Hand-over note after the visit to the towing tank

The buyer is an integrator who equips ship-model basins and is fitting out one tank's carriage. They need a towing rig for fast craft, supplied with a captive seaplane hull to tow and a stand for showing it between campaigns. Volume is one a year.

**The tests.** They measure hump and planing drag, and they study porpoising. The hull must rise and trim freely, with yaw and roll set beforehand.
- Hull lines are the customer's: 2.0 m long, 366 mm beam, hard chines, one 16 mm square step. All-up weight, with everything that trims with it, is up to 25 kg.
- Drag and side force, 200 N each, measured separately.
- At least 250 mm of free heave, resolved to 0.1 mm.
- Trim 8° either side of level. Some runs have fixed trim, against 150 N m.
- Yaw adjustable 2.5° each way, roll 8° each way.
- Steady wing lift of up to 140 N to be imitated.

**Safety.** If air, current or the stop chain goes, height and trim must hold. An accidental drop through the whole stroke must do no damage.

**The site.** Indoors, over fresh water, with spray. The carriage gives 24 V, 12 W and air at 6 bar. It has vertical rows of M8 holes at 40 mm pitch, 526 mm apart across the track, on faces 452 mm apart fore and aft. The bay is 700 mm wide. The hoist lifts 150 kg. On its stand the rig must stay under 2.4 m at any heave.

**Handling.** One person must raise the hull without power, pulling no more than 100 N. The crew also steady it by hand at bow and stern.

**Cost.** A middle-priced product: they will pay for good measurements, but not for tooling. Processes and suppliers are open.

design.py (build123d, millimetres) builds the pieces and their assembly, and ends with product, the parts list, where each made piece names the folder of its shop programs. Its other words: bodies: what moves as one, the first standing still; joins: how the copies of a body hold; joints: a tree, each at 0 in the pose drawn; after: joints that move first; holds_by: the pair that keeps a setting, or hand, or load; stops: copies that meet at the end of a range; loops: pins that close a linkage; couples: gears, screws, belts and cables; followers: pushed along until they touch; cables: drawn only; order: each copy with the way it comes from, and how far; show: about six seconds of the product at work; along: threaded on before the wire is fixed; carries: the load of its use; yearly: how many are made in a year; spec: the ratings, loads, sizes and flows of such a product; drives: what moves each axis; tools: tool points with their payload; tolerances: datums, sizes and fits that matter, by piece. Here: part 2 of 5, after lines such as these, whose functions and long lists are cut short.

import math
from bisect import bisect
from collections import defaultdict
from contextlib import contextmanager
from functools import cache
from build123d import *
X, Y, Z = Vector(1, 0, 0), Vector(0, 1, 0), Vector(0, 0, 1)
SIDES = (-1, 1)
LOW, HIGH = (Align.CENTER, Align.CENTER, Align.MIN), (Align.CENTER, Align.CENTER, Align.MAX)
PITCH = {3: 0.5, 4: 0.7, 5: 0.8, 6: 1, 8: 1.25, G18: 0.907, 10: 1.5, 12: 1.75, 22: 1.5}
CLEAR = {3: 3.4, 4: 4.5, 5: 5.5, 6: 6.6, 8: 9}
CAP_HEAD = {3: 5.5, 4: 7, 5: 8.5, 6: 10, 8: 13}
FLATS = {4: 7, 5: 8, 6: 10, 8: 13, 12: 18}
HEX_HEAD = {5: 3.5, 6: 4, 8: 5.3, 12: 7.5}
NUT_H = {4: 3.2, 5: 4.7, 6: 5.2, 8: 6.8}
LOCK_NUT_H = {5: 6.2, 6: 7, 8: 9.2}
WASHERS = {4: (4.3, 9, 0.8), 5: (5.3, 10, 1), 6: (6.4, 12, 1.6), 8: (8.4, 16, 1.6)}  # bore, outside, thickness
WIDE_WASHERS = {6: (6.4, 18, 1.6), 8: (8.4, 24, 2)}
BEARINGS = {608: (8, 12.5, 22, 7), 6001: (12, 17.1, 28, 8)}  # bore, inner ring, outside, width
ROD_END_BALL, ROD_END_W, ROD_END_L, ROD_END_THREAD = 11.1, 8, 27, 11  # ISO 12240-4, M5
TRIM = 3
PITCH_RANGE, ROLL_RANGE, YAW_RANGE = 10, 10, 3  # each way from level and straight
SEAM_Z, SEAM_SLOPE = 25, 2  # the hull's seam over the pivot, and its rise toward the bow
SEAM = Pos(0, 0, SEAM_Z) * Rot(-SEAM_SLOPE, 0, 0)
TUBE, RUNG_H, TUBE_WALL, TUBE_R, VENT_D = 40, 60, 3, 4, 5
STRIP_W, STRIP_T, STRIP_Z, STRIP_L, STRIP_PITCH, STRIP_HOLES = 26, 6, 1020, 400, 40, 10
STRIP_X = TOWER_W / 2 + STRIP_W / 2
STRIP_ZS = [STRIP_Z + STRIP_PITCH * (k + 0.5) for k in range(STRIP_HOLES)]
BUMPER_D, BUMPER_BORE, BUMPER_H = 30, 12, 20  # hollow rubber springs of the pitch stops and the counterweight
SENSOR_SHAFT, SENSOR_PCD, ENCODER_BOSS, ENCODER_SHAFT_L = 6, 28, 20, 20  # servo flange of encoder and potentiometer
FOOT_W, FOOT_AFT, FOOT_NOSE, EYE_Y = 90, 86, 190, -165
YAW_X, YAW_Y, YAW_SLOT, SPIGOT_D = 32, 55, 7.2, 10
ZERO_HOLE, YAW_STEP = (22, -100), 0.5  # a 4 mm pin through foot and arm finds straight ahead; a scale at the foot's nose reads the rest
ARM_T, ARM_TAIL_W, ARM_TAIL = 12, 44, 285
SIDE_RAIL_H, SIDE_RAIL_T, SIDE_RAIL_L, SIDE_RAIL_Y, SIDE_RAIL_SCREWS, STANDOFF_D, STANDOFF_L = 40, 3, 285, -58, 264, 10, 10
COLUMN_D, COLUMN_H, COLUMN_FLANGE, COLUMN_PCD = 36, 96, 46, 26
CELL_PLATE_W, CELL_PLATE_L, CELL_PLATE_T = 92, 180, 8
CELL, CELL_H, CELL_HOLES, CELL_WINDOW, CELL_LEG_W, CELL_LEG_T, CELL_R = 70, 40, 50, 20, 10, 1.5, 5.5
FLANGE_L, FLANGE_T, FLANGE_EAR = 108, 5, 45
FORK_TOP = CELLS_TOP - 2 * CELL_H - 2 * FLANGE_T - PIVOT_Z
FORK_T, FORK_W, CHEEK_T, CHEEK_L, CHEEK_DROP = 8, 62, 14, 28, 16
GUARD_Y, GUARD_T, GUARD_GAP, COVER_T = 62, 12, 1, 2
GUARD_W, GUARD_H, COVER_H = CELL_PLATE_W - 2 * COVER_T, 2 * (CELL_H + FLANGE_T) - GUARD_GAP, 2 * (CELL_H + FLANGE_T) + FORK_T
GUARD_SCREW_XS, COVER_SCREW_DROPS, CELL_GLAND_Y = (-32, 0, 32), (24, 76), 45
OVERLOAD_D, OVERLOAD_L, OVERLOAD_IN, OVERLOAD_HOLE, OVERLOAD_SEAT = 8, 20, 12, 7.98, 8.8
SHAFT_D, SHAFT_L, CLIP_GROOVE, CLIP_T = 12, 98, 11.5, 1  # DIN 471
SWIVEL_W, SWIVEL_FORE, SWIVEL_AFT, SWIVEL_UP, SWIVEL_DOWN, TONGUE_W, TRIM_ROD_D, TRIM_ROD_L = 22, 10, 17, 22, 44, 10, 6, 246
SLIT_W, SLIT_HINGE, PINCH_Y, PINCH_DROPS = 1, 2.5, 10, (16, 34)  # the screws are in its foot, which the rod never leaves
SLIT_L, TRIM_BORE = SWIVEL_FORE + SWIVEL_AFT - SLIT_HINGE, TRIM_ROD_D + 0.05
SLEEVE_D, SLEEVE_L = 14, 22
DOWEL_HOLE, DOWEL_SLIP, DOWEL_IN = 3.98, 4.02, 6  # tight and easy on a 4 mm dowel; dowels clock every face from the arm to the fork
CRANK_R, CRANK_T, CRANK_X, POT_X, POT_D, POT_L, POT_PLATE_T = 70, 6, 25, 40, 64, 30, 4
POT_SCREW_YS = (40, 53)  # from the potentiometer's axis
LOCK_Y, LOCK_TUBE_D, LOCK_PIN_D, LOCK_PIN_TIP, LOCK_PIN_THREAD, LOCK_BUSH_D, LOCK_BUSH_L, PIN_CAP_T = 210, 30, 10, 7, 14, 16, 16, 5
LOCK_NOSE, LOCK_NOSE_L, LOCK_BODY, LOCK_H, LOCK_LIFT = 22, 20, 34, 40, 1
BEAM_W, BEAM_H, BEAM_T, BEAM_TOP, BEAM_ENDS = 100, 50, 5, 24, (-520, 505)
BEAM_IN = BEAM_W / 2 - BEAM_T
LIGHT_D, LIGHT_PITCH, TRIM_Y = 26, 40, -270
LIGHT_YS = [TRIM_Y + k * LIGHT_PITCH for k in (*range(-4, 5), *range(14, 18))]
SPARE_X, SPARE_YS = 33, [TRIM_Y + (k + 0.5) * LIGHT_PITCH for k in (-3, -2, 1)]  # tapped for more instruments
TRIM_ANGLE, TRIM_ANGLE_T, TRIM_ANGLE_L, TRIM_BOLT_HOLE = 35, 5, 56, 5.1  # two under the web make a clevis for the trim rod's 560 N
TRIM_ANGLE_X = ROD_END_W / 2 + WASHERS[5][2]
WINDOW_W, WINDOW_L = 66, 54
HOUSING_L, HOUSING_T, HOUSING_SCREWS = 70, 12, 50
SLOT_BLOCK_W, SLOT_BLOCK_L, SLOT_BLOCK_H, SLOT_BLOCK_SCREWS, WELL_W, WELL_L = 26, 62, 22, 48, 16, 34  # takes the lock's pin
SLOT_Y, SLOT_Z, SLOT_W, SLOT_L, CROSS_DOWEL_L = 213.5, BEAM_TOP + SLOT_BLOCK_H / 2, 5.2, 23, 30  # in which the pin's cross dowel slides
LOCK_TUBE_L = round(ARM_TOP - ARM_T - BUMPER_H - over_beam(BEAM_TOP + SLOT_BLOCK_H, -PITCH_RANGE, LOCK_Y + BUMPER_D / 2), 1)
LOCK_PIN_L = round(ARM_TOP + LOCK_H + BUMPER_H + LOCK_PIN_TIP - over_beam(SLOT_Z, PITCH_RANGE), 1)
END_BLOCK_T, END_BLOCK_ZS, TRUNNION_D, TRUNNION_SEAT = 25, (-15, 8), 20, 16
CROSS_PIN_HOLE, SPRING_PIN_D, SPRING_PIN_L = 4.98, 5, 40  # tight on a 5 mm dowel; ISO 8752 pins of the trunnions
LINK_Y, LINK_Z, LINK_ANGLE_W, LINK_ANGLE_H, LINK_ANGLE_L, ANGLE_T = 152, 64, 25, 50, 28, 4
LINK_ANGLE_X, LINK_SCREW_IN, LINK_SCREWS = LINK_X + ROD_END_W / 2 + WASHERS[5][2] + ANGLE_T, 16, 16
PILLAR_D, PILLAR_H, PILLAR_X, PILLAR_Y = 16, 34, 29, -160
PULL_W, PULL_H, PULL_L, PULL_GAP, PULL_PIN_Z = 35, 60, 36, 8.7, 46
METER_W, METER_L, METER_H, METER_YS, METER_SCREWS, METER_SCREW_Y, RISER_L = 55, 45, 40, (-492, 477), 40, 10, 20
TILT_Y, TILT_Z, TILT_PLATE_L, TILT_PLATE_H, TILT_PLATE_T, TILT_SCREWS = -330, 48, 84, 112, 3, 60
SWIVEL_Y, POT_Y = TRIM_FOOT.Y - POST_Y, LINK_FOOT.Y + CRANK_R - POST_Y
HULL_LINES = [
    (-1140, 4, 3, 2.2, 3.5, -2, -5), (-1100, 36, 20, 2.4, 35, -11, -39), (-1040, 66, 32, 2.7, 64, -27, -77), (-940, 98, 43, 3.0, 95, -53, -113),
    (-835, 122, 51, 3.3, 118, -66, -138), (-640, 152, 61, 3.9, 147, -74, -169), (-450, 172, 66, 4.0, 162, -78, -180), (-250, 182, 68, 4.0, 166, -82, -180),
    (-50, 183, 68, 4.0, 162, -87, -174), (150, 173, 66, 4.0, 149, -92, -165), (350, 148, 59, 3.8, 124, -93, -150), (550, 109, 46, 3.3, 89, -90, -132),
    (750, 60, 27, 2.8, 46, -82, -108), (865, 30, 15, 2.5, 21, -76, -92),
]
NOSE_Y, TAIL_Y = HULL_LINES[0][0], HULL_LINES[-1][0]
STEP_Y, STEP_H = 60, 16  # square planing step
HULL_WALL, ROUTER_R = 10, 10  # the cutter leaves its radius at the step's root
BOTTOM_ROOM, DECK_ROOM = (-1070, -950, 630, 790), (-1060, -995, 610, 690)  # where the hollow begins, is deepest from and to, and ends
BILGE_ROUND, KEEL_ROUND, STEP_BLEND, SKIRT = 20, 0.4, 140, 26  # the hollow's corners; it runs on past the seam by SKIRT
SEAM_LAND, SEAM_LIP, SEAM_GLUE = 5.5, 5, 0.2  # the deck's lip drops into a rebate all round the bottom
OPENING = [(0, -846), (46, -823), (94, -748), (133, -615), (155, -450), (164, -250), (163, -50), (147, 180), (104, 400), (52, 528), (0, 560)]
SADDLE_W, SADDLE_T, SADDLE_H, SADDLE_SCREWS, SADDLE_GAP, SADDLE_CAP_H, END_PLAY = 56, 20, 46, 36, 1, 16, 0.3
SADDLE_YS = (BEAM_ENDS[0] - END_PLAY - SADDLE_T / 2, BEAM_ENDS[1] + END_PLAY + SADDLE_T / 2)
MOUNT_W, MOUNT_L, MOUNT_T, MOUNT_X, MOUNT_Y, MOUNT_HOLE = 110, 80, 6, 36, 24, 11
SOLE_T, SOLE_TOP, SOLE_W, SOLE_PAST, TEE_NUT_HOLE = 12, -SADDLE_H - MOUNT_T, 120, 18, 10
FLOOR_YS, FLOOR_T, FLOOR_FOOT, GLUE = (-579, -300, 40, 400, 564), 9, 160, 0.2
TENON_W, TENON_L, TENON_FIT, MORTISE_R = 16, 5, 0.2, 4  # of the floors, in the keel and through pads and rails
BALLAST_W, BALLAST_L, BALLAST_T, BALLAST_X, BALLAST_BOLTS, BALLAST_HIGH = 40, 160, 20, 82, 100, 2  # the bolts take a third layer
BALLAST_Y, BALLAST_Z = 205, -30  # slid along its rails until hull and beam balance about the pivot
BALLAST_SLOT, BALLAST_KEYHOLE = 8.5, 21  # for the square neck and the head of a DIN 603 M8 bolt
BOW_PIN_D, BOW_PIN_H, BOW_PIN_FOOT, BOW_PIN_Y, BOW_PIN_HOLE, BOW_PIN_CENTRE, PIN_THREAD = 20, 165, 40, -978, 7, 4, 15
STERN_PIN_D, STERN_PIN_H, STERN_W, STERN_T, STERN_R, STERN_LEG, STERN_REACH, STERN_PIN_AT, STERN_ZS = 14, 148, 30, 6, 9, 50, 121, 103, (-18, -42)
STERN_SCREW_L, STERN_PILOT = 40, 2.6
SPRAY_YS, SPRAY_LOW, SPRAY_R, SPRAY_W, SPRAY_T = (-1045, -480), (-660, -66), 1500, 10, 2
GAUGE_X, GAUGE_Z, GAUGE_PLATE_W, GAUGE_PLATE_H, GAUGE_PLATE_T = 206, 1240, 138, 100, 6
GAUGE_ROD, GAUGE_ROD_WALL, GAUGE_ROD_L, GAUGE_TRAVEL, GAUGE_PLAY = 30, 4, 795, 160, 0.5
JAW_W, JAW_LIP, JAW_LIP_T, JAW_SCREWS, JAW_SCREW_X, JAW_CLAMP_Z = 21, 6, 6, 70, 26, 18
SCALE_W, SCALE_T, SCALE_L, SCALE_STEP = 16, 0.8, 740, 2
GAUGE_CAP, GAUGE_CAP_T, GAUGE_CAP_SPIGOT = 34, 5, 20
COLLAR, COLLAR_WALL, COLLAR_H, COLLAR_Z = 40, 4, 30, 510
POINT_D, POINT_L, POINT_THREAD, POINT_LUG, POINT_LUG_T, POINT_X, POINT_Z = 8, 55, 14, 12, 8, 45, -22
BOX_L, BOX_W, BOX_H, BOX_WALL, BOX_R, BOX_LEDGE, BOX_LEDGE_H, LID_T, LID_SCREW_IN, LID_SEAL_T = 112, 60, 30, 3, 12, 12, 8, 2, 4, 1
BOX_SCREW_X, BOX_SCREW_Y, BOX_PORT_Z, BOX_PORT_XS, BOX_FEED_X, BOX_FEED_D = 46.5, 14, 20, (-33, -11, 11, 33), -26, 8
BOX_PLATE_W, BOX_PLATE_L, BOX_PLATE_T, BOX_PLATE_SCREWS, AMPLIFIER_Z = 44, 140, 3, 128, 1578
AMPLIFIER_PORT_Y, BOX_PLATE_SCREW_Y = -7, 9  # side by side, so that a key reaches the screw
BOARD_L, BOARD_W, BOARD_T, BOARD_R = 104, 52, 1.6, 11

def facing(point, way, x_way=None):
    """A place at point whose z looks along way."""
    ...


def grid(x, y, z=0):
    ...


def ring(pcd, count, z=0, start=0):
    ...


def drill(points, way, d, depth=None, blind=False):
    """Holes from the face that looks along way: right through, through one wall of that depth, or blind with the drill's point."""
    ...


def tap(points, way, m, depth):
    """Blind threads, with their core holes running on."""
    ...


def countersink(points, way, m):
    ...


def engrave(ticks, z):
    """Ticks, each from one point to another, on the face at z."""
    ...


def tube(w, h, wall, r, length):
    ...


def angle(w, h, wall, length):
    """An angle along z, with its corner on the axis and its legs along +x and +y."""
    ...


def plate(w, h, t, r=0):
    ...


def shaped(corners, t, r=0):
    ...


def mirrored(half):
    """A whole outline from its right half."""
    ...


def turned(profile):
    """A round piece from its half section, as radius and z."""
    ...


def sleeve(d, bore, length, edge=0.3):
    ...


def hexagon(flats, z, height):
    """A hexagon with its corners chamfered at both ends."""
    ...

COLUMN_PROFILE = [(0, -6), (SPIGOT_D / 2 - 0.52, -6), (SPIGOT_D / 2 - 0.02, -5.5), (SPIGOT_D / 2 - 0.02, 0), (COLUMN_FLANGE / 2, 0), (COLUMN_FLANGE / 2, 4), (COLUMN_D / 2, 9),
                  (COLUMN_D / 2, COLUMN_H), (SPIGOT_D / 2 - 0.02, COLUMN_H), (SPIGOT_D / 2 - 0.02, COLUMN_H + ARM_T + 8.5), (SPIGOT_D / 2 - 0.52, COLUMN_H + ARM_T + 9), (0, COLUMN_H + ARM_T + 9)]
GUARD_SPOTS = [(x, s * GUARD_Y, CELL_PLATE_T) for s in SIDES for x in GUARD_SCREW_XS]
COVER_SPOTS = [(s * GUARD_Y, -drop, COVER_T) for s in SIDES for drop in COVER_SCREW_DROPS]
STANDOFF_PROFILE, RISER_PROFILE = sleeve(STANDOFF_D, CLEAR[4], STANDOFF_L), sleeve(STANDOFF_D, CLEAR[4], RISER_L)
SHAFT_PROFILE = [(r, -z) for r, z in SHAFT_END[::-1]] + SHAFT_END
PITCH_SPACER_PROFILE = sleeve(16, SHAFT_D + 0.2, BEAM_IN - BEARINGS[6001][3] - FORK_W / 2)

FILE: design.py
TRIM_ROD_PROFILE = [(0, -9), (2, -9), (2.5, -8.5), (2.5, -2), (1.9, -2), (1.9, 0), (TRIM_ROD_D / 2, 0), (TRIM_ROD_D / 2, TRIM_ROD_L - 0.5), (TRIM_ROD_D / 2 - 0.5, TRIM_ROD_L), (0, TRIM_ROD_L)]
SLEEVE_PROFILE = sleeve(SLEEVE_D, 5, SLEEVE_L, 0.6)
LOCK_TUBE_PROFILE = [(LOCK_BUSH_D / 2 + 0.5, 0), (LOCK_TUBE_D / 2 - 1, 0), (LOCK_TUBE_D / 2, 1), (LOCK_TUBE_D / 2, LOCK_TUBE_L), (LOCK_NOSE / 2, LOCK_TUBE_L), (LOCK_NOSE / 2, LOCK_TUBE_L - 11),
                     ((LOCK_NOSE - PITCH[22]) / 2, LOCK_TUBE_L - 11), ((LOCK_NOSE - PITCH[22]) / 2, LOCK_TUBE_L - 16), (LOCK_BUSH_D / 2, LOCK_TUBE_L - 16), (LOCK_BUSH_D / 2, 0.5)]
LOCK_PIN_PROFILE = sleeve(LOCK_PIN_D - 0.04, 0, LOCK_PIN_L, 0.5)
PIN_CAP_PROFILE = sleeve(BUMPER_D, CLEAR[6], PIN_CAP_T, 0.5)
COLUMN_DOWEL, CELL_DOWELS = ring(COLUMN_PCD, 1, start=45)[0][:2], [(0, s * CELL_HOLES / 2) for s in SIDES]
YAW_TICKS = [[tuple(Vector(0, -r).rotate(Axis.Z, k * YAW_STEP))[:2] for r in (FOOT_NOSE + 1, FOOT_NOSE + (6 if k % 2 else 10))]
             for count in [round(YAW_RANGE / YAW_STEP)] for k in range(-count, count + 1)]


def make_arm():
    slot, fork, half, tail = SWIVEL_W / 2 + 0.3, SWIVEL_W / 2 + 0.3 + TONGUE_W, FOOT_W / 2, ARM_TAIL_W / 2
    nose = [(slot, SWIVEL_Y + 20), (slot, SWIVEL_Y - 12), (fork, SWIVEL_Y - 12), (fork, SWIVEL_Y + 30), (half, -FOOT_NOSE - 15), (half, FOOT_AFT), (tail, FOOT_AFT + 50)]
    ear = POT_Y + POT_SCREW_YS[0] - 12
    with BuildPart() as arm:
        add(shaped(nose + [(tail, ear), (POT_X, ear), (POT_X, ARM_TAIL), (-tail, ARM_TAIL)] + [(-x, y) for x, y in nose[::-1]], ARM_T, 3))
        drill([(0, 0, ARM_T)], Z, SPIGOT_D)
        countersink(ring(COLUMN_PCD, 4, ARM_T), Z, 5)
        drill(grid(YAW_X, YAW_Y, ARM_T), Z, 6)
        drill([(*COLUMN_DOWEL, ARM_T), (*ZERO_HOLE, ARM_T)], Z, DOWEL_SLIP)
        engrave(YAW_TICKS, ARM_T)
        drill([(0, LOCK_Y, ARM_T)], Z, LOCK_NOSE + 0.5)
        drill([(fork, SWIVEL_Y, ARM_T / 2)], X, DOWEL_HOLE)
        tap([(POT_X, POT_Y + y, ARM_T / 2) for y in POT_SCREW_YS], X, 4, 10)
        tap([(-half, SIDE_RAIL_Y + s * SIDE_RAIL_SCREWS / 2, ARM_T / 2) for s in SIDES], -X, 4, 10)
    return arm.part


def make_side_rail():
    with BuildPart() as rail:
        add(plate(SIDE_RAIL_L, SIDE_RAIL_H, SIDE_RAIL_T, 3))
        drill([(s * SIDE_RAIL_SCREWS / 2, 0, SIDE_RAIL_T) for s in SIDES], Z, CLEAR[4])
    return rail.part


def make_standoff():
    return turned(STANDOFF_PROFILE)


def make_riser():
    return turned(RISER_PROFILE)


def make_column():
    with BuildPart() as column:
        add(turned(COLUMN_PROFILE))
        tap(ring(COLUMN_PCD, 4, COLUMN_H), Z, 5, 14)
        tap(ring(COLUMN_PCD, 4), -Z, 5, 14)
        for z, way in ((COLUMN_H, Z), (0, -Z)):
            drill([(*COLUMN_DOWEL, z)], way, DOWEL_HOLE, DOWEL_IN + 2, blind=True)
    return column.part


def make_cell_plate():
    with BuildPart() as part:
        add(plate(CELL_PLATE_W, CELL_PLATE_L, CELL_PLATE_T, 4))
        drill([(0, 0, CELL_PLATE_T)], Z, SPIGOT_D)
        drill(grid(CELL_HOLES / 2, CELL_HOLES / 2, CELL_PLATE_T), Z, CLEAR[6])
        countersink(ring(COLUMN_PCD, 4), -Z, 5)
        drill([(*COLUMN_DOWEL, CELL_PLATE_T), *((y, x, CELL_PLATE_T) for x, y in CELL_DOWELS)], Z, DOWEL_SLIP)
        countersink(GUARD_SPOTS, Z, 5)
        drill([(0, CELL_GLAND_Y, CELL_PLATE_T)], Z, 12)
    return part.part


def make_cell_guard():
    """Its top edge lies on y = 0."""
    with BuildPart() as guard:
        Box(GUARD_W, GUARD_H, GUARD_T, align=(Align.CENTER, Align.MAX, Align.CENTER))
        tap([(x, 0, 0) for x in GUARD_SCREW_XS], Y, 5, 14)
        for s in SIDES:
            tap([(s * GUARD_W / 2, -drop, 0) for drop in COVER_SCREW_DROPS], X * s, 4, 10)
        drill([(0, -GUARD_H, 0)], -Y, OVERLOAD_HOLE, OVERLOAD_IN + 2, blind=True)
    return guard.part


def make_cell_cover():
    """Its top edge lies on y = 0. It also braces the guards."""
    with BuildPart() as cover:
        with Locations((0, -COVER_H / 2)):
            add(plate(2 * GUARD_Y + GUARD_T, COVER_H, COVER_T, 1))
        drill(COVER_SPOTS, Z, CLEAR[4])
    return cover.part


def make_load_cell():
    """Two slabs on four thin legs, which flex along y only. The face for the gauges is masked in anodising and abraded: they are bonded to bare metal."""
    with BuildPart() as cell:
        Box(CELL, CELL, CELL_H)
        with BuildSketch(Plane.YZ):
            RectangleRounded(CELL - 2 * CELL_LEG_T, CELL_WINDOW, CELL_R)
        extrude(amount=CELL, both=True, mode=Mode.SUBTRACT)
        with BuildSketch(Plane.XZ):
            RectangleRounded(CELL - 2 * CELL_LEG_W, CELL_WINDOW, CELL_R)
        extrude(amount=CELL, both=True, mode=Mode.SUBTRACT)
        drill(grid(CELL_HOLES / 2, CELL_HOLES / 2, CELL_H / 2), Z, 6)
        drill([(x, y, CELL_H / 2) for x, y in CELL_DOWELS], Z, DOWEL_HOLE)
    return cell.part


def make_cell_flange():
    with BuildPart() as flange:
        add(plate(CELL, FLANGE_L, FLANGE_T, 6))
        countersink(grid(CELL_HOLES / 2, CELL_HOLES / 2), -Z, 6)
        drill(grid(CELL_HOLES / 2, FLANGE_EAR, FLANGE_T), Z, CLEAR[5])
        drill([*ring(CELL_HOLES, 4, FLANGE_T), (0, -FLANGE_EAR, FLANGE_T)], Z, DOWEL_SLIP)  # the cell goes on either way round
        drill([(0, FLANGE_EAR, FLANGE_T)], Z, DOWEL_HOLE)
    return flange.part


def make_fork():
    """Cheeks up, with the face for the cell on z = 0."""
    with BuildPart() as fork:
        add(plate(GUARD_W - 2 * GUARD_GAP, 2 * (GUARD_Y + OVERLOAD_D), FORK_T, 6))
        with BuildSketch(Plane.XY.offset(FORK_T)):
            with Locations(*[(s * (FORK_W - CHEEK_T) / 2, 0) for s in SIDES]):
                RectangleRounded(CHEEK_T, CHEEK_L, 1)
        extrude(amount=FORK_TOP + CHEEK_DROP - FORK_T)
        drill(grid(CELL_HOLES / 2, CELL_HOLES / 2, FORK_T), Z, CLEAR[6])
        drill([(x, y, FORK_T) for x, y in CELL_DOWELS], Z, DOWEL_SLIP)
        drill([(0, s * GUARD_Y, FORK_T) for s in SIDES], Z, OVERLOAD_SEAT)
        drill([(FORK_W / 2, 0, FORK_TOP)], X, SHAFT_D)
        drill([((FORK_W - CHEEK_T) / 2, 0, FORK_TOP + CHEEK_DROP)], Z, 5, CHEEK_DROP)
    return fork.part


def make_pitch_shaft():
    return turned(SHAFT_PROFILE)


def make_pitch_spacer():
    return turned(PITCH_SPACER_PROFILE)


def make_swivel():
    """Along y, about its pivot; its front looks toward +z."""
    with BuildPart() as swivel:
        with BuildSketch(Plane.XY.offset(-SWIVEL_AFT)):
            with Locations((0, (SWIVEL_UP - SWIVEL_DOWN) / 2)):
                RectangleRounded(SWIVEL_W, SWIVEL_UP + SWIVEL_DOWN, 2)
        extrude(amount=SWIVEL_AFT + SWIVEL_FORE)
        drill([(0, SWIVEL_UP, 0)], Y, TRIM_BORE)
        for s, d in zip(SIDES, (5, CLEAR[5])):
            drill([(s * SWIVEL_W / 2, 0, 0)], X * s, 4.2, 4.5, blind=True)
            drill([(s * SWIVEL_W / 2, -drop, -PINCH_Y) for drop in PINCH_DROPS], X * s, d, SWIVEL_W / 2)
        with Locations((0, 0, -SWIVEL_AFT)):
            Box(SLIT_W, 2 * SWIVEL_DOWN, SLIT_L, align=LOW, mode=Mode.SUBTRACT)
    return swivel.part


def make_trim_rod():
    return turned(TRIM_ROD_PROFILE)


def make_rod_sleeve():
    return turned(SLEEVE_PROFILE)


def make_potentiometer_plate():
    with BuildPart() as part:
        add(shaped([(-22, -21), (20, -21), (POT_SCREW_YS[1] + 8, -9), (POT_SCREW_YS[1] + 8, 9), (20, 21), (-22, 21)], POT_PLATE_T, 6))
        drill([(0, 0, POT_PLATE_T)], Z, CLEAR[8])
        drill([(y, 0, POT_PLATE_T) for y in POT_SCREW_YS], Z, CLEAR[4])
        countersink(ring(SENSOR_PCD, 3), -Z, 3)
    return part.part


def make_crank():
    with BuildPart() as crank:
        with BuildSketch():
            with Locations((-CRANK_R / 2, 0)):
                SlotCenterToCenter(CRANK_R, 16)
        extrude(amount=CRANK_T)
        drill([(0, 0, CRANK_T)], Z, SENSOR_SHAFT)
        drill([(-CRANK_R, 0, CRANK_T)], Z, 5)
        drill([(0, 8, CRANK_T / 2)], Y, 3, 8)
    return crank.part


def make_lock_tube():
    return turned(LOCK_TUBE_PROFILE)


def make_lock_pin():
    with BuildPart() as pin:
        add(turned(LOCK_PIN_PROFILE))
        tap([(0, 0, LOCK_PIN_L)], Z, 6, LOCK_PIN_THREAD)
        drill([(0, 0, LOCK_PIN_TIP)], X, CROSS_PIN_HOLE)
    return pin.part


def make_pin_cap():
    return turned(PIN_CAP_PROFILE)


# ================================================================ beam
TRUNNION_PROFILE = [(0, 1 - END_BLOCK_T), (TRUNNION_SEAT / 2 - 0.52, 1 - END_BLOCK_T), (TRUNNION_SEAT / 2 - 0.02, 1.5 - END_BLOCK_T), (TRUNNION_SEAT / 2 - 0.02, 0), (TRUNNION_D / 2, 0),
                    (TRUNNION_D / 2, SADDLE_T + 2), (TRUNNION_D / 2 - 1, SADDLE_T + 3), (0, SADDLE_T + 3)]
PILLAR_PROFILE = sleeve(PILLAR_D, CLEAR[5], PILLAR_H, 0.5)
END_BLOCK_YS = (BEAM_ENDS[0] + END_BLOCK_T / 2, BEAM_ENDS[1] - END_BLOCK_T / 2)
METER_SPOTS = [(s * METER_SCREWS / 2, y - math.copysign(METER_SCREW_Y, y), BEAM_TOP) for y in METER_YS for s in SIDES]
TRIM_SPOTS = [(x, TRIM_Y + y, z) for x, y, z in grid(SPARE_X, LIGHT_PITCH / 2, BEAM_TOP)]


def make_beam():
    with BuildPart() as beam:
        with BuildSketch(Plane.XZ.offset(-BEAM_ENDS[1])):
            Polygon(*mirrored([(BEAM_IN, BEAM_TOP - BEAM_T), (BEAM_IN, BEAM_TOP - BEAM_H), (BEAM_W / 2, BEAM_TOP - BEAM_H), (BEAM_W / 2, BEAM_TOP)]), align=None)
        extrude(amount=BEAM_ENDS[1] - BEAM_ENDS[0], dir=-Y)
        with BuildSketch(Plane.XY.offset(BEAM_TOP)):
            RectangleRounded(WINDOW_W, WINDOW_L, 6)
            with Locations(*[(0, y) for y in LIGHT_YS]):
                Circle(LIGHT_D / 2)
        extrude(amount=-BEAM_T, mode=Mode.SUBTRACT)
        drill([(0, SLOT_Y + s * SLOT_BLOCK_SCREWS / 2, BEAM_TOP) for s in SIDES], Z, CLEAR[5])
        drill([(s * SPARE_X, y, BEAM_TOP) for s in SIDES for y in SPARE_YS], Z, 5)
        drill([(s * PILLAR_X, PILLAR_Y, BEAM_TOP) for s in SIDES], Z, 5)
        drill([(LINK_ANGLE_X - LINK_SCREW_IN, LINK_Y + s * LINK_SCREWS / 2, BEAM_TOP) for s in SIDES], Z, 4)
        drill(METER_SPOTS, Z, CLEAR[4])
        drill([(BEAM_W / 2, 0, 0)], X, 23)
        drill([(BEAM_W / 2, s * HOUSING_SCREWS / 2, 0) for s in SIDES] + [(BEAM_W / 2, y, z) for y in END_BLOCK_YS for z in END_BLOCK_ZS], X, CLEAR[6])
        drill(TRIM_SPOTS, Z, CLEAR[5])
        drill([(-BEAM_W / 2, TILT_Y + s * TILT_SCREWS / 2, 0) for s in SIDES], -X, 4, BEAM_T)
    return beam.part


def make_bearing_housing():
    _, _, outside, width = BEARINGS[6001]
    with BuildPart() as housing:
        add(plate(HOUSING_L, 2 * (BEAM_TOP - BEAM_T) - 1, HOUSING_T, 3))
        drill([(0, 0, HOUSING_T)], Z, outside - 4)
        drill([(0, 0, HOUSING_T)], Z, outside, width)
        chamfer(housing.edges().filter_by(GeomType.CIRCLE).filter_by(lambda e: e.radius > 10).sort_by(Axis.Z)[-1], 0.4)
        drill([(s * HOUSING_SCREWS / 2, 0, HOUSING_T) for s in SIDES], Z, 6)
    return housing.part


def make_end_block():
    with BuildPart() as block:
        with BuildSketch():
            with Locations((0, BEAM_TOP - (BEAM_T + BEAM_H) / 2 - 0.25)):
                RectangleRounded(2 * BEAM_IN, BEAM_H - BEAM_T - 0.5, 2)
        extrude(amount=END_BLOCK_T)
        drill([(0, 0, END_BLOCK_T)], Z, TRUNNION_SEAT)
        drill([(0, 0, END_BLOCK_T / 2)], Y, SPRING_PIN_D)
        for s in SIDES:
            tap([(s * BEAM_IN, z, END_BLOCK_T / 2) for z in END_BLOCK_ZS], X * s, 6, 14)
    return block.part


def make_trunnion():
    with BuildPart() as trunnion:
        add(turned(TRUNNION_PROFILE))
        drill([(0, 0, -END_BLOCK_T / 2)], Y, SPRING_PIN_D)
    return trunnion.part


def make_slot_block():
    with BuildPart() as block:
        add(plate(SLOT_BLOCK_L, SLOT_BLOCK_W, SLOT_BLOCK_H, 2))
        add(plate(WELL_L, WELL_W, SLOT_BLOCK_H, 4.5), mode=Mode.SUBTRACT)
        with BuildSketch(Plane.XZ):
            with Locations((0, SLOT_BLOCK_H / 2)):
                SlotOverall(SLOT_L, SLOT_W)
        extrude(amount=SLOT_BLOCK_W, both=True, mode=Mode.SUBTRACT)
        tap([(s * SLOT_BLOCK_SCREWS / 2, 0, 0) for s in SIDES], -Z, 5, 13)
    return block.part


def make_link_angle():
    with BuildPart() as part:
        add(angle(LINK_ANGLE_W, LINK_ANGLE_H, ANGLE_T, LINK_ANGLE_L))
        drill([(LINK_SCREW_IN, 0, (LINK_ANGLE_L + s * LINK_SCREWS) / 2) for s in SIDES], -Y, CLEAR[4], ANGLE_T)
        drill([(0, LINK_Z - BEAM_TOP, LINK_ANGLE_L / 2)], -X, CLEAR[5], ANGLE_T)
    return part.part


def make_trim_angle():
    with BuildPart() as part:
        add(angle(TRIM_ANGLE, TRIM_ANGLE, TRIM_ANGLE_T, TRIM_ANGLE_L))
        drill([(SPARE_X - TRIM_ANGLE_X, 0, (TRIM_ANGLE_L + s * LIGHT_PITCH) / 2) for s in SIDES], -Y, CLEAR[5], TRIM_ANGLE_T)
        drill([(0, BEAM_TOP - BEAM_T, TRIM_ANGLE_L / 2)], -X, TRIM_BOLT_HOLE, TRIM_ANGLE_T)
    return part.part


def make_pillar():
    return turned(PILLAR_PROFILE)


def make_calibration_angle():
    with BuildPart() as part:
        add(angle(PULL_W, PULL_H, ANGLE_T, PULL_L))
        drill([(PILLAR_X - PULL_GAP, 0, PULL_L / 2)], -Y, CLEAR[5], ANGLE_T)
        drill([(0, PULL_PIN_Z, PULL_L / 2)], -X, CLEAR[5], ANGLE_T)
    return part.part


def make_inclinometer_plate():
    with BuildPart() as part:
        add(shaped(mirrored([(TILT_PLATE_L / 2, -12), (TILT_PLATE_L / 2, BEAM_TOP), (6, TILT_PLATE_H)]), TILT_PLATE_T, 4))
        add(shaped(mirrored([(15, TILT_Z + 18), (0, TILT_PLATE_H - 10)]), TILT_PLATE_T, 3), mode=Mode.SUBTRACT)
        drill([(s * TILT_SCREWS / 2, 0, TILT_PLATE_T) for s in SIDES] + [(0, TILT_Z, TILT_PLATE_T)], Z, CLEAR[4])
    return part.part


# ================================================================ hull
TRANSOM = Pos(0, TAIL_Y, 0)


def hull_row(y):
    """The lines at y, on curves through the rows that never overshoot them."""
    ys = [row[0] for row in HULL_LINES]
    rates = [[(v - u) / (b[0] - a[0]) for u, v in zip(a, b)] for a, b in zip(HULL_LINES, HULL_LINES[1:])]
    slopes = [rates[0], *([2 * p * q / (p + q) if p * q > 0 else 0 for p, q in zip(a, b)] for a, b in zip(rates, rates[1:])), rates[-1]]
    k = min(max(bisect(ys, y) - 1, 0), len(ys) - 2)
    run = ys[k + 1] - ys[k]
    t = (y - ys[k]) / run
    return [(1 + 2 * t) * (1 - t) ** 2 * a + t * (1 - t) ** 2 * run * p + t * t * (3 - 2 * t) * b + t * t * (t - 1) * run * q
            for a, b, p, q in zip(HULL_LINES[k], HULL_LINES[k + 1], slopes[k], slopes[k + 1])][1:]

def deck_points(y, count=12):
    """Half of the deck's section, from the seam to the crown."""
    half, crown, full, *_ = hull_row(y)
    rays = [(math.cos(a), math.sin(a)) for a in (math.pi / 2 * k / count for k in range(count + 1))]
    unit = [(c / (r := (abs(c) ** full + s ** full) ** (1 / full)), s / r) for c, s in rays]
    return [Vector(half * u, y, crown * v) for u, v in unit]


def bottom_half(y, rise=0, wall=0):
    """Half of the bottom's section, or of one that lies a wall's thickness inside it: seam, chine and keel. Behind the step, the V is higher by rise."""
    (half, _, _, chine_half, chine, keel), ahead = hull_row(y), hull_row(y + 1)
    lean, deadrise = (chine_half - half) / chine, (chine - keel) / chine_half
    side = half - wall * math.hypot(1, lean, ahead[0] - half)
    keel += rise + wall * math.hypot(1, deadrise, ahead[5] - keel)
    z = (keel + deadrise * side) / (1 - deadrise * lean)
    return [Vector(side, y, 0), Vector(side + lean * z, y, z), Vector(0, y, keel)]


def flipped(point):
    return Vector(-point.X, point.Y, point.Z)


def both_sides(half):
    return half + [flipped(p) for p in half[-2::-1]]


def stations(start, end, count, crowd=1.0):
    return [start + (end - start) * (k / count) ** crowd for k in range(count + 1)]


def at_floors(ys):
    """The same stations, with the nearest moved to each floor."""
    moved = {min(ys[1:-1], key=lambda y: abs(y - floor_y)): floor_y for floor_y in FLOOR_YS}
    return [moved.get(y, y) for y in ys]


def fade(y, room):
    """A hollow's share of its full depth: it runs out toward both ends, which stay solid."""
    start, deep, rising, end = room
    return 1 - max((deep - y) / (deep - start), (y - rising) / (end - rising), 0) ** 2


def room_corners(y, wall=HULL_WALL):
    """The corners round which the hollow of the bottom is drawn: top, bilge and keel. Its wall thickens toward the step."""
    t = min(max(1 + (y - STEP_Y) / STEP_BLEND, 0), 1)
    (seam, chine, keel), depth = bottom_half(y, STEP_H * t * t * (3 - 2 * t), wall), fade(y, BOTTOM_ROOM)
    return [seam + (seam - chine).normalized() * SKIRT, *(Vector(p.X, y, p.Z + 1 - depth) for p in (seam + (chine - seam) * depth, keel * depth))]


def room_section(top, bilge, keel):
    upper, lower, inner = bilge + (top - bilge).normalized() * BILGE_ROUND, bilge + (keel - bilge).normalized() * BILGE_ROUND, keel + (bilge - keel) * KEEL_ROUND
    with BuildLine() as section:
        Polyline(flipped(upper), flipped(top), top, upper)
        Bezier(upper, bilge, lower)
        Line(lower, inner)
        Bezier(inner, keel, flipped(inner))
        Line(flipped(inner), flipped(lower))
        Bezier(flipped(lower), flipped(bilge), flipped(upper))
    return section.wire()


def keel_inside(y):
    """The lowest point of the hollow."""
    _, bilge, keel = room_corners(y)
    return keel + Z * ((bilge.Z - keel.Z) * KEEL_ROUND / 2)


def deck_section(y):
    points = both_sides(deck_points(y))
    with BuildLine() as section:
        add(Edge.make_spline(points, parameters=list(range(len(points)))))
        Line(points[-1], points[0])
    return section.wire()


def deck_room_section(y):
    side, high = bottom_half(y, wall=HULL_WALL)[0].X, hull_row(y)[1] - HULL_WALL
    foot = Vector(side, y, (fade(y, DECK_ROOM) - 1) * (high + SEAM_LIP + 1))
    shoulder, crown, under = foot + Z * high, foot + Z * high - X * side, foot - Z * SKIRT
    with BuildLine() as section:
        Bezier(foot, shoulder, crown)
        Bezier(crown, flipped(shoulder), flipped(foot))
        Polyline(flipped(foot), flipped(under), under, foot)
    return section.wire()


@cache
def deck_body():
    return Solid.make_loft([deck_section(y) for y in stations(NOSE_Y, TAIL_Y, 30, 1.6)])


@cache
def deck_room():
    start, deep, rising, end = DECK_ROOM
    return Solid.make_loft([deck_room_section(y) for y in (*stations(start, deep, 3), BOW_PIN_Y, *stations(deep + 45, rising - 45, 20), *stations(rising, end, 3))])


def step_cut():
    """What the step takes from the right half of the afterbody."""
    sections = []
    for y in stations(STEP_Y, TAIL_Y + 5, 10):
        _, chine, keel = bottom_half(y, STEP_H)
        run = (chine - keel).normalized() * 2 * STEP_H
        sections.append(Wire.make_polygon([keel - run, chine + run, chine + run - Z * 2 * STEP_H, keel - run - Z * 2 * STEP_H]))
    cut = Solid.make_loft(sections)
    return cut.fillet(ROUTER_R, [max(cut.faces().sort_by(Axis.Y)[0].edges().sort_by(SortBy.LENGTH)[-2:], key=lambda edge: edge.center().Z)])


@cache
def bottom_body():
    cut = step_cut()
    return Solid.make_loft([Wire.make_polygon(both_sides(bottom_half(y))) for y in stations(NOSE_Y, TAIL_Y, 30, 1.6)]).cut(cut).cut(cut.mirror(Plane.YZ))


@cache
def bottom_room():
    start, deep, rising, end = BOTTOM_ROOM
    return Solid.make_loft([room_section(*room_corners(y)) for y in (*stations(start, deep, 4), *at_floors(stations(deep, rising, 32))[1:-1], *stations(rising, end, 4))])


def rebate_outline(land=SEAM_LAND):
    points = [bottom_half(y, wall=land)[0] for y in stations(BOTTOM_ROOM[0], BOTTOM_ROOM[-1], 20, 1.3)]
    with BuildLine() as outline:
        side = Spline(*points)
        TangentArc(points[-1], flipped(points[-1]), tangent=side % 1)
        Spline(*map(flipped, points[::-1]))
        TangentArc(points[0], flipped(points[0]), tangent=-(side % 0))
    return outline.wire()


def along_hull(y, z):
    """The hull's y of what lies at y along the beam, and at the hull's z."""
    return (y - z * math.sin(math.radians(SEAM_SLOPE))) / math.cos(math.radians(SEAM_SLOPE))


def floor_foot(y):
    """Where the floor that stands at y along the beam meets the keel, in the hull's frame."""
    return keel_inside(along_hull(y, keel_inside(y).Z))


MORTISE_W, MORTISE_L = TENON_W + 2 * MORTISE_R, FLOOR_T + 3 * TENON_FIT


def opening_outline():
    return Wire([Edge.make_spline([Vector(x, y) for x, y in OPENING + [(-x, y) for x, y in OPENING[-2:0:-1]]], periodic=True)])


def make_hull_bottom():
    with BuildPart() as bottom:
        add(bottom_body())
        extrude(Face(rebate_outline()), amount=SEAM_LIP, both=True, mode=Mode.SUBTRACT)
        add(bottom_room(), mode=Mode.SUBTRACT)
        with Locations(*[floor_foot(y) - Z * (TENON_L + 1) for y in FLOOR_YS]):
            add(plate(MORTISE_W, MORTISE_L, 3 * TENON_L, MORTISE_R), mode=Mode.SUBTRACT)
        drill([(0, TAIL_Y, z) for z in STERN_ZS], Y, STERN_PILOT, STERN_SCREW_L - STERN_T, blind=True)
    return bottom.part


def make_deck():
    seat = bow_seat()
    with BuildPart() as deck:
        add(deck_body())
        extrude(Face(rebate_outline(SEAM_LAND + SEAM_GLUE)), amount=SEAM_LIP, dir=-Z)
        add(deck_room(), mode=Mode.SUBTRACT)
        extrude(Face(opening_outline()), amount=100, both=True, mode=Mode.SUBTRACT)
        drill([(seat * Pos(0, 0, 1)).position], seat.z_axis.direction, BOW_PIN_HOLE, HULL_WALL + 2)
    return deck.part


def make_spray_rail_right():
    y, z = SPRAY_LOW
    with BuildPart() as rail:
        with BuildSketch(Plane.YZ):
            with Locations((y, z + SPRAY_R)):
                Circle(SPRAY_R)
                Circle(SPRAY_R - SPRAY_T, mode=Mode.SUBTRACT)
        extrude(amount=200)
        with BuildSketch():
            with BuildLine():
                inner, outer = spray_edges()
                Spline(*inner)
                Spline(*outer)
                Line(inner[0], outer[0])
                Line(inner[-1], outer[-1])
            make_face()
        extrude(amount=100, dir=-Z, mode=Mode.INTERSECT)
    return rail.part


def make_spray_rail_left():
    return mirror(make_spray_rail_right(), about=Plane.YZ)


def spray_edges(count=12):
    """A spray rail in plan: its edge against the hull's side, and its free edge."""
    inner, outer = [], []
    for k, y in enumerate(stations(*SPRAY_YS, count)):
        z = SPRAY_LOW[1] + SPRAY_R - math.sqrt(SPRAY_R ** 2 - (y - SPRAY_LOW[0]) ** 2) + SPRAY_T
        seam, chine, _ = bottom_half(y)
        x = seam.X + (chine.X - seam.X) * z / chine.Z + GLUE
        inner.append((x, y))
        outer.append((x + 3 + (SPRAY_W - 3) * math.sin(math.pi * k / count) ** 0.7, y))
    return inner, outer


# ================================================================ fittings in the hull
BOW_PIN_PROFILE = [(0, 0), (BOW_PIN_FOOT / 2, 0), (BOW_PIN_FOOT / 2, 1.5), (BOW_PIN_D / 2 + 2, 5), (BOW_PIN_D / 2, 7), (BOW_PIN_D / 2, BOW_PIN_H - 1), (BOW_PIN_D / 2 - 1, BOW_PIN_H),
                   (BOW_PIN_CENTRE * math.tan(math.pi / 6), BOW_PIN_H), (0, BOW_PIN_H - BOW_PIN_CENTRE)]
STERN_PIN_PROFILE = sleeve(STERN_PIN_D, 0, STERN_PIN_H, 0.6)
STERN_BEND = 90 + TRIM + SEAM_SLOPE  # brings the pin upright
MOUNT_SPOTS = [[(x, at + y) for x, y, _ in grid(MOUNT_X, MOUNT_Y)] for at in SADDLE_YS]
BALLAST_SPOTS = [(x, BALLAST_Y + y) for x, y, _ in grid(BALLAST_X, BALLAST_BOLTS / 2)]
PAD_FLOORS, RAIL_FLOORS = (FLOOR_YS[:2], FLOOR_YS[3:]), FLOOR_YS[1:4]


def floor(number):
    """A plywood frame, cut to the bottom's hollow at the tighter of its two faces. Its foot is narrow, so that the cedar can swell."""
    y, faces = FLOOR_YS[number], []
    for face in (y - FLOOR_T / 2, y + FLOOR_T / 2):
        faces.append([(SEAM * Pos(room_corners(along_hull(face, p.Z), HULL_WALL + GLUE)[k])).position for k, p in enumerate(room_corners(face))])
    corners = [Vector(min(a.X, b.X), max(a.Z, b.Z)) for a, b in zip(*faces)]
    keel, sole, rail = (SEAM * Pos(floor_foot(y))).position.Z, SOLE_TOP - SOLE_T, BALLAST_Z - SOLE_T
    inner, outer, foot = BALLAST_X - BALLAST_W / 2, BALLAST_X + BALLAST_W / 2, FLOOR_FOOT / 2
    half = [(foot, keel - 5), (foot, sole + 4), (outer, rail - 8), (outer, rail), (inner, rail), (inner, sole)] if y in RAIL_FLOORS else [(SOLE_W / 2, keel - 5), (SOLE_W / 2, sole)]
    tops = [(0, sole)] * any(y in pair for pair in PAD_FLOORS) + [(s * BALLAST_X, rail) for s in SIDES] * (y in RAIL_FLOORS)
    with BuildPart() as part:
        with BuildSketch():
            add(Face(room_section(*corners)))
            Polygon(*mirrored(half), align=None, mode=Mode.INTERSECT)
            with Locations((0, keel)):
                Rectangle(TENON_W, 2 * TENON_L)
            with Locations(*tops):
                Rectangle(TENON_W, SOLE_T - 1, align=(Align.CENTER, Align.MIN))
        extrude(amount=FLOOR_T, dir=Z)
    return part.part


def make_bow_floor():
    return floor(0)


def make_fore_floor():
    return floor(1)


def make_step_floor():
    return floor(2)


def make_aft_floor():
    return floor(3)


def make_stern_floor():
    return floor(4)


def board(width, floors):
    """Plywood that lies on floors, with a mortise for the tenon of each."""
    with BuildPart() as part:
        with BuildSketch():
            with Locations((0, (floors[0] + floors[-1]) / 2)):
                RectangleRounded(width, floors[-1] - floors[0] + 2 * SOLE_PAST, 6)
            with Locations(*[(0, y) for y in floors]):
                Rectangle(TENON_W + TENON_FIT, FLOOR_T + TENON_FIT, mode=Mode.SUBTRACT)
        extrude(amount=SOLE_T)
    return part.part


def pad(number):
    with BuildPart() as part:
        add(board(SOLE_W, PAD_FLOORS[number]))
        drill([(x, y, SOLE_T) for x, y in MOUNT_SPOTS[number]], Z, TEE_NUT_HOLE)
    return part.part


def make_fore_pad():
    return pad(0)


def make_aft_pad():
    return pad(1)


def make_ballast_rail():
    """A slot in each bay, with a keyhole at its front end."""
    with BuildPart() as rail:
        add(board(BALLAST_W, RAIL_FLOORS))
        with BuildSketch():
            for fore, aft in zip(RAIL_FLOORS, RAIL_FLOORS[1:]):
                with Locations((0, (fore + aft) / 2)):
                    SlotCenterToCenter(aft - fore - 3 * BALLAST_KEYHOLE, BALLAST_SLOT, rotation=90)
                with Locations((0, fore + 1.5 * BALLAST_KEYHOLE)):
                    Circle(BALLAST_KEYHOLE / 2)
        extrude(amount=SOLE_T, mode=Mode.SUBTRACT)
    return rail.part


def make_mounting_plate():
    with BuildPart() as part:
        add(plate(MOUNT_W, MOUNT_L, MOUNT_T, 6))
        drill(grid(MOUNT_X, MOUNT_Y, MOUNT_T), Z, MOUNT_HOLE)
        countersink([(s * SADDLE_SCREWS / 2, 0, 0) for s in SIDES], -Z, 6)
    return part.part


def half_clamp(height):
    """One half of the clamp round a trunnion, from the split out to height."""
    with BuildPart() as part:
        with BuildSketch():
            with Locations((0, SADDLE_GAP / 2)):
                Rectangle(SADDLE_W, height - SADDLE_GAP / 2, align=(Align.CENTER, Align.MIN))
            Circle(TRUNNION_D / 2, mode=Mode.SUBTRACT)
        extrude(amount=SADDLE_T / 2, both=True)
    return part.part


def make_saddle():
    with BuildPart() as saddle:
        add(half_clamp(SADDLE_H))
        tap([(s * SADDLE_SCREWS / 2, SADDLE_GAP / 2, 0) for s in SIDES], -Y, 6, 16)
        tap([(s * SADDLE_SCREWS / 2, SADDLE_H, 0) for s in SIDES], Y, 6, 13)
    return saddle.part


def make_saddle_cap():
    with BuildPart() as cap:
        add(half_clamp(SADDLE_CAP_H))
        drill([(s * SADDLE_SCREWS / 2, SADDLE_CAP_H, 0) for s in SIDES], Y, CLEAR[6])
    return cap.part


def make_ballast_block():
    with BuildPart() as block:
        Box(BALLAST_W, BALLAST_T, BALLAST_L)
        drill([(0, BALLAST_T / 2, s * BALLAST_BOLTS / 2) for s in SIDES], Y, CLEAR[8])
    return block.part


def make_bow_pin():
    with BuildPart() as pin:
        add(turned(BOW_PIN_PROFILE))
        tap([(0, 0, 0)], -Z, 6, PIN_THREAD)
    return pin.part


def bow_seat():
    """On the deck's crown, square to it."""
    return facing((0, BOW_PIN_Y, hull_row(BOW_PIN_Y)[1]), Vector(0, hull_row(BOW_PIN_Y - 1)[1] - hull_row(BOW_PIN_Y + 1)[1], 2), X)


def make_stern_pin():
    with BuildPart() as pin:
        add(turned(STERN_PIN_PROFILE))
        tap([(0, 0, 0)], -Z, 6, PIN_THREAD)
    return pin.part


def stern_shelf():
    """The top of the stern bracket's shelf, where the bend ends; its y runs aft."""
    return Pos(0, STERN_R + STERN_T, 0) * Rot(STERN_BEND - 90, 0, 0) * Pos(0, 0, STERN_R + STERN_T)


def make_stern_bracket():
    """Its leg lies on the plane y = 0 and hangs from z = 0; the shelf bends aft."""
    with BuildPart() as bracket:
        with Locations((0, STERN_T / 2, 0)):
            Box(STERN_W, STERN_T, STERN_LEG, align=HIGH)
        revolve(bracket.faces().sort_by(Axis.Z)[-1], Axis((0, STERN_R + STERN_T, 0), -X), 180 - STERN_BEND)
        with Locations(stern_shelf()):
            Box(STERN_W, STERN_REACH, STERN_T, align=(Align.CENTER, Align.MIN, Align.MAX))
        with Locations(*[facing((0, STERN_T, z), Y) for z in STERN_ZS]):
            CounterSinkHole(CLEAR[4] / 2, 4, counter_sink_angle=90)
        pin = stern_shelf() * Pos(0, STERN_PIN_AT, 0)
        drill([pin.position], pin.z_axis.direction, CLEAR[6], STERN_T)
    return bracket.part


# ================================================================ height gauge
GAUGE_SPACER_PROFILE = sleeve(16, CLEAR[8], TUBE - STRIP_T, 0.5)
POINT_PROFILE = [(0, 0), (POINT_D / 2 - 0.5, 0), (POINT_D / 2, 0.5), (POINT_D / 2, POINT_L - 27), (2.5, POINT_L - 25), (2.5, POINT_L - 0.5), (2, POINT_L), (0, POINT_L)]
GAUGE_BOLT_ZS = (STRIP_ZS[4], STRIP_ZS[6])
JAW_D = GAUGE_ROD + GAUGE_PLAY
STOP_PIN_Z = GAUGE_ROD_L - GAUGE_PLATE_H - GAUGE_TRAVEL - CAP_HEAD[4] / 2


def make_gauge_plate():
    with BuildPart() as part:
        with BuildSketch() as outline:
            Rectangle(GAUGE_PLATE_W, GAUGE_PLATE_H)
            chamfer(outline.vertices(), 5)
        extrude(amount=GAUGE_PLATE_T)
        countersink([(STRIP_X - GAUGE_X, z - GAUGE_Z, GAUGE_PLATE_T) for z in GAUGE_BOLT_ZS], Z, 8)
        drill([(GAUGE_X - STRIP_X, 0, GAUGE_PLATE_T)], Z, CLEAR[8])
        countersink(grid(JAW_SCREW_X, JAW_SCREWS / 2), -Z, 5)
        countersink([(POINT_X, POINT_Z, 0)], -Z, 4)
    return part.part


def make_gauge_spacer():
    return turned(GAUGE_SPACER_PROFILE)


def make_gauge_jaw():
    """The right jaw, with its lip up; turned half round it is the left one."""
    with BuildPart() as jaw:
        with BuildSketch(Plane.XZ):
            Polygon((JAW_D / 2, 0), (JAW_D / 2 + JAW_W, 0), (JAW_D / 2 + JAW_W, JAW_D + JAW_LIP_T), (JAW_D / 2 - JAW_LIP, JAW_D + JAW_LIP_T), (JAW_D / 2 - JAW_LIP, JAW_D), (JAW_D / 2, JAW_D), align=None)
        extrude(amount=GAUGE_PLATE_H / 2, both=True)
        tap([(JAW_SCREW_X, s * JAW_SCREWS / 2, 0) for s in SIDES], -Z, 5, 13)
        drill([(JAW_D / 2 + JAW_W, JAW_CLAMP_Z, JAW_D / 2)], X, 4)
    return jaw.part


def make_gauge_rod():
    with BuildPart() as rod:
        add(tube(GAUGE_ROD, GAUGE_ROD, GAUGE_ROD_WALL, 0, GAUGE_ROD_L))
        drill([(0, GAUGE_ROD / 2, STOP_PIN_Z)], Y, 4, GAUGE_ROD_WALL)
    return rod.part


def scale_ticks():
    """Each tick's place along the scale, and its length."""
    return [(y, 10 if y % 50 == 0 else 7 if y % 10 == 0 else 4) for y in range(10, SCALE_L - 9, SCALE_STEP)]


def make_gauge_scale():
    with BuildPart() as scale:
        Box(SCALE_W, SCALE_L, SCALE_T, align=(Align.CENTER, Align.MIN, Align.MIN))
        ticks = [Face.make_rect(length, 0.15, Plane((SCALE_W / 2 - 1 - length / 2, y, SCALE_T))) for y, length in scale_ticks()]
        extrude(ticks, amount=-0.3, mode=Mode.SUBTRACT)
    return scale.part


def make_gauge_cap():
    inside = GAUGE_ROD - 2 * GAUGE_ROD_WALL - 0.3
    with BuildPart() as cap:
        add(plate(GAUGE_CAP, GAUGE_ROD, GAUGE_CAP_T, 2))
        with BuildSketch(Plane.XY.offset(GAUGE_CAP_T)):
            RectangleRounded(inside, inside, 2)
        extrude(amount=GAUGE_CAP_SPIGOT)
        drill([(0, 0, 0)], -Z, 12)
    return cap.part


def make_gauge_collar():
    with BuildPart() as collar:
        add(tube(COLLAR, COLLAR, COLLAR_WALL, 0, COLLAR_H))
        drill([(-COLLAR / 2, 0, COLLAR_H / 2)], -X, 4, COLLAR_WALL)
    return collar.part


def make_point_holder():
    with BuildPart() as holder:
        Box(POINT_LUG, POINT_LUG_T, 2 * POINT_LUG, align=LOW)
        tap([(0, 0, 0)], -Z, 4, 8)
        drill([(0, POINT_LUG_T / 2, 1.5 * POINT_LUG)], Y, 5)
    return holder.part


def make_gauge_point():
    return turned(POINT_PROFILE)


# ================================================================ boxes and boards
LID_SPOTS = grid(BOX_L / 2 - LID_SCREW_IN, BOX_W / 2 - LID_SCREW_IN, BOX_H)
BOARD_SPOTS = grid(BOX_SCREW_X, BOX_SCREW_Y, BOX_LEDGE_H)


def box_pockets():
    """The room for the board, and the well between its ledges."""
    return (BOX_L - 2 * BOX_WALL, BOX_W - 2 * BOX_WALL, BOX_R, BOX_LEDGE_H), (BOX_L - 2 * BOX_WALL - 2 * BOX_LEDGE, BOX_W - 2 * BOX_WALL, 7, BOX_WALL)


def box():
    with BuildPart() as part:
        add(plate(BOX_L, BOX_W, BOX_H, 3))
        for length, width, radius, bottom in box_pockets():
            with BuildSketch(Plane.XY.offset(bottom)):
                RectangleRounded(length, width, radius)
            extrude(amount=BOX_H, mode=Mode.SUBTRACT)
        tap(LID_SPOTS, Z, 3, 8)
        drill(BOARD_SPOTS, Z, 3, BOX_LEDGE_H)
        drill([(s * BOX_SCREW_X, 0, BOX_LEDGE_H) for s in SIDES], Z, 4, BOX_LEDGE_H)
    return part.part


def make_amplifier_box():
    with BuildPart() as part:
        add(box())
        drill([(BOX_L / 2, AMPLIFIER_PORT_Y, BOX_PORT_Z)], X, 12, BOX_WALL)
        drill([(BOX_FEED_X, 0, 0)], -Z, BOX_FEED_D, BOX_WALL)
    return part.part


def make_junction_box():
    with BuildPart() as part:
        add(box())
        for s in SIDES:
            drill([(s * BOX_L / 2, 0, BOX_PORT_Z)], X * s, 12, BOX_WALL)
        drill([(x, BOX_W / 2, BOX_PORT_Z) for x in BOX_PORT_XS], Y, 12, BOX_WALL)
    return part.part


def make_box_lid():
    with BuildPart() as lid:
        add(plate(BOX_L, BOX_W, LID_T, 3))
        drill(LID_SPOTS, Z, CLEAR[3], BOX_H)
    return lid.part


def make_box_seal():
    length, width, radius, _ = box_pockets()[0]
    with BuildPart() as seal:
        add(plate(BOX_L, BOX_W, LID_SEAL_T, 3))
        add(plate(length, width, LID_SEAL_T, radius), mode=Mode.SUBTRACT)
        drill(LID_SPOTS, Z, CLEAR[3], BOX_H)
    return seal.part


def make_box_plate():
    with BuildPart() as part:
        add(plate(BOX_PLATE_L, BOX_PLATE_W, BOX_PLATE_T, 3))
        drill([(s * BOX_PLATE_SCREWS / 2, BOX_PLATE_SCREW_Y, BOX_PLATE_T) for s in SIDES], Z, CLEAR[4])
        drill([(BOX_FEED_X, 0, BOX_PLATE_T)], Z, BOX_FEED_D + 0.5)
        countersink([(s * BOX_SCREW_X, 0, 0) for s in SIDES], -Z, 4)
    return part.part


def make_junction_board():
    with BuildPart() as board:
        add(plate(BOARD_L, BOARD_W, BOARD_T, BOARD_R))
        drill(BOARD_SPOTS, Z, 3.2, BOX_LEDGE_H)
    return board.part


def make_amplifier_board():
    with BuildPart() as board:
        add(make_junction_board())
        drill([(BOX_FEED_X, 0, BOARD_T)], Z, BOX_FEED_D)
    return board.part


# ================================================================ standard parts
def shank(m, length):
    tip = min(0.12 * m, 0.6)
    return [(0, -length), (m / 2 - tip, -length), (m / 2, tip - length)]


def socket(flats, top, depth):
    with BuildPart() as part:
        with BuildSketch(Plane.XY.offset(top)):
            RegularPolygon(flats / 2, 6, major_radius=False)
        extrude(amount=-depth)
    return part.part


def make_cap_screw(m, length):
    r = CAP_HEAD[m] / 2
    with BuildPart() as screw:
        add(turned([*shank(m, length), (m / 2, 0), (r, 0), (r, 0.9 * m), (r - 0.1 * m, m), (0, m)]))
        add(socket(0.8 * m, m, 0.55 * m), mode=Mode.SUBTRACT)
    return screw.part


def make_countersunk_screw(m, length):
    with BuildPart() as screw:
        add(turned([*shank(m, length), (m / 2, -0.62 * m), (1.12 * m, 0), (0, 0)]))
        add(socket(0.63 * m, 0, 0.44 * m), mode=Mode.SUBTRACT)
    return screw.part


def make_hexagon_bolt(m, length):
    with BuildPart() as bolt:
        add(turned([*shank(m, length), (m / 2, 0), (0, 0)]))
        add(hexagon(FLATS[m], 0, HEX_HEAD[m]))
    return bolt.part


def make_wood_screw(d, length):
    return turned([(0, -length), (0.15, -length), (d / 2, 1.2 * d - length), (d / 2, -d / 2), (d, 0), (0, 0)])


def make_carriage_bolt(length):
    """M8, with a square neck."""
    with BuildPart() as bolt:
        add(turned([*shank(8, length), (4, 0), (10, 0), (10, 0.5), (8, 2.4), (4.5, 4), (0, 4.5)]))
        Box(8.02, 8.02, 5, align=HIGH)
    return bolt.part


def make_stud(m, length):
    return turned([*shank(m, length), (m / 2, 0), (0, 0)])


def make_set_screw(m, length):
    with BuildPart() as screw:
        add(make_stud(m, length))
        add(socket(m / 2, 0, 0.5 * m), mode=Mode.SUBTRACT)
    return screw.part


def make_nut(m, height=None):
    with BuildPart() as nut:
        add(hexagon(FLATS[m], 0, height or NUT_H[m]))
        Hole(m / 2)
    return nut.part


def make_thin_nut(m):
    return make_nut(m, m / 2)


def make_switch_nut():
    return make_thin_nut(8)


def make_lock_nut(m):
    with BuildPart() as nut:
        add(make_nut(m))
        add(turned([(m / 2, NUT_H[m]), (0.47 * FLATS[m], NUT_H[m]), (0.4 * FLATS[m], LOCK_NUT_H[m]), (m / 2, LOCK_NUT_H[m])]))
    return nut.part


def washer(bore, outside, thickness):
    return turned([(bore / 2, 0), (outside / 2, 0), (outside / 2, thickness), (bore / 2, thickness)])


def make_washer(m):
    return washer(*WASHERS[m])


def make_wide_washer(m):
    return washer(*WIDE_WASHERS[m])


def make_dowel(d, length):
    return turned(sleeve(d, 0, length, 0.4))


def make_spring_pin():
    bore = SPRING_PIN_D - 2
    with BuildPart() as pin:
        add(turned(sleeve(SPRING_PIN_D, bore, SPRING_PIN_L, 0.5)))
        Box(0.6, SPRING_PIN_D, SPRING_PIN_L, align=(Align.CENTER, Align.MAX, Align.MIN), mode=Mode.SUBTRACT)
    return pin.part


def make_inner_ring(size):
    bore, inner, _, width = BEARINGS[size]
    return washer(bore, inner, width)


def make_outer_ring(size):
    _, inner, outside, width = BEARINGS[size]
    shield, race = inner / 2 + 0.1, outside / 2 - 1.8
    return turned([(shield, 0.3), (race, 0.3), (race, 0), (outside / 2, 0), (outside / 2, width), (race, width), (race, width - 0.3), (shield, width - 0.3)])


def make_circlip():
    with BuildPart() as clip:
        with BuildSketch():
            Circle(7.4)
            with Locations((-3.4, -6.8), (3.4, -6.8)):
                Circle(1.8)
                Circle(0.85, mode=Mode.SUBTRACT)
            Circle(CLIP_GROOVE / 2, mode=Mode.SUBTRACT)
            Rectangle(3.3, 10, align=(Align.CENTER, Align.MAX), mode=Mode.SUBTRACT)
        extrude(amount=CLIP_T)
    return clip.part


def make_bronze_bush():
    return washer(LOCK_PIN_D, LOCK_BUSH_D, LOCK_BUSH_L)


def make_rod_end():
    """The ball's bore runs along y, the tapped shank points down."""
    with BuildPart() as body:
        Cylinder(8, 6, rotation=(90, 0, 0))
        with Locations((0, 0, -ROD_END_L)):
            Cylinder(4.5, ROD_END_L - 7, align=LOW)
        add(hexagon(9, -ROD_END_L, 4))
        drill([(0, 0, -ROD_END_L)], -Z, 5, ROD_END_THREAD)
        Sphere(ROD_END_BALL / 2 + 0.03, rotation=(90, 0, 0), mode=Mode.SUBTRACT)
    return body.part


def make_rod_end_ball():
    with BuildPart() as ball:
        Sphere(ROD_END_BALL / 2, rotation=(90, 0, 0))
        Box(ROD_END_BALL + 1, ROD_END_W, ROD_END_BALL + 1, mode=Mode.INTERSECT)
        drill([(0, 0, 0)], Y, 5)
    return ball.part


def make_thumb_screw(m, length):
    with BuildPart() as screw:
        add(turned([*shank(m, length), (m / 2, 0), (m, 0), (m, 6), (2 * m, 6), (2 * m, 9.5), (0, 9.5)]))
        with Locations((0, 0, 7.75)), PolarLocations(2 * m, 24):
            Box(0.6, 0.6, 4, rotation=(0, 0, 45), mode=Mode.SUBTRACT)
    return screw.part


def make_eye_bolt():
    with BuildPart() as bolt:
        add(turned([*shank(6, 9), (3, 0), (8, 0), (8, 3), (2, 6), (0, 6)]))
        with Locations((0, 0, EYE_BOLT_TOP - 11)):
            Torus(11, 2.5, rotation=(90, 0, 0))
    return bolt.part
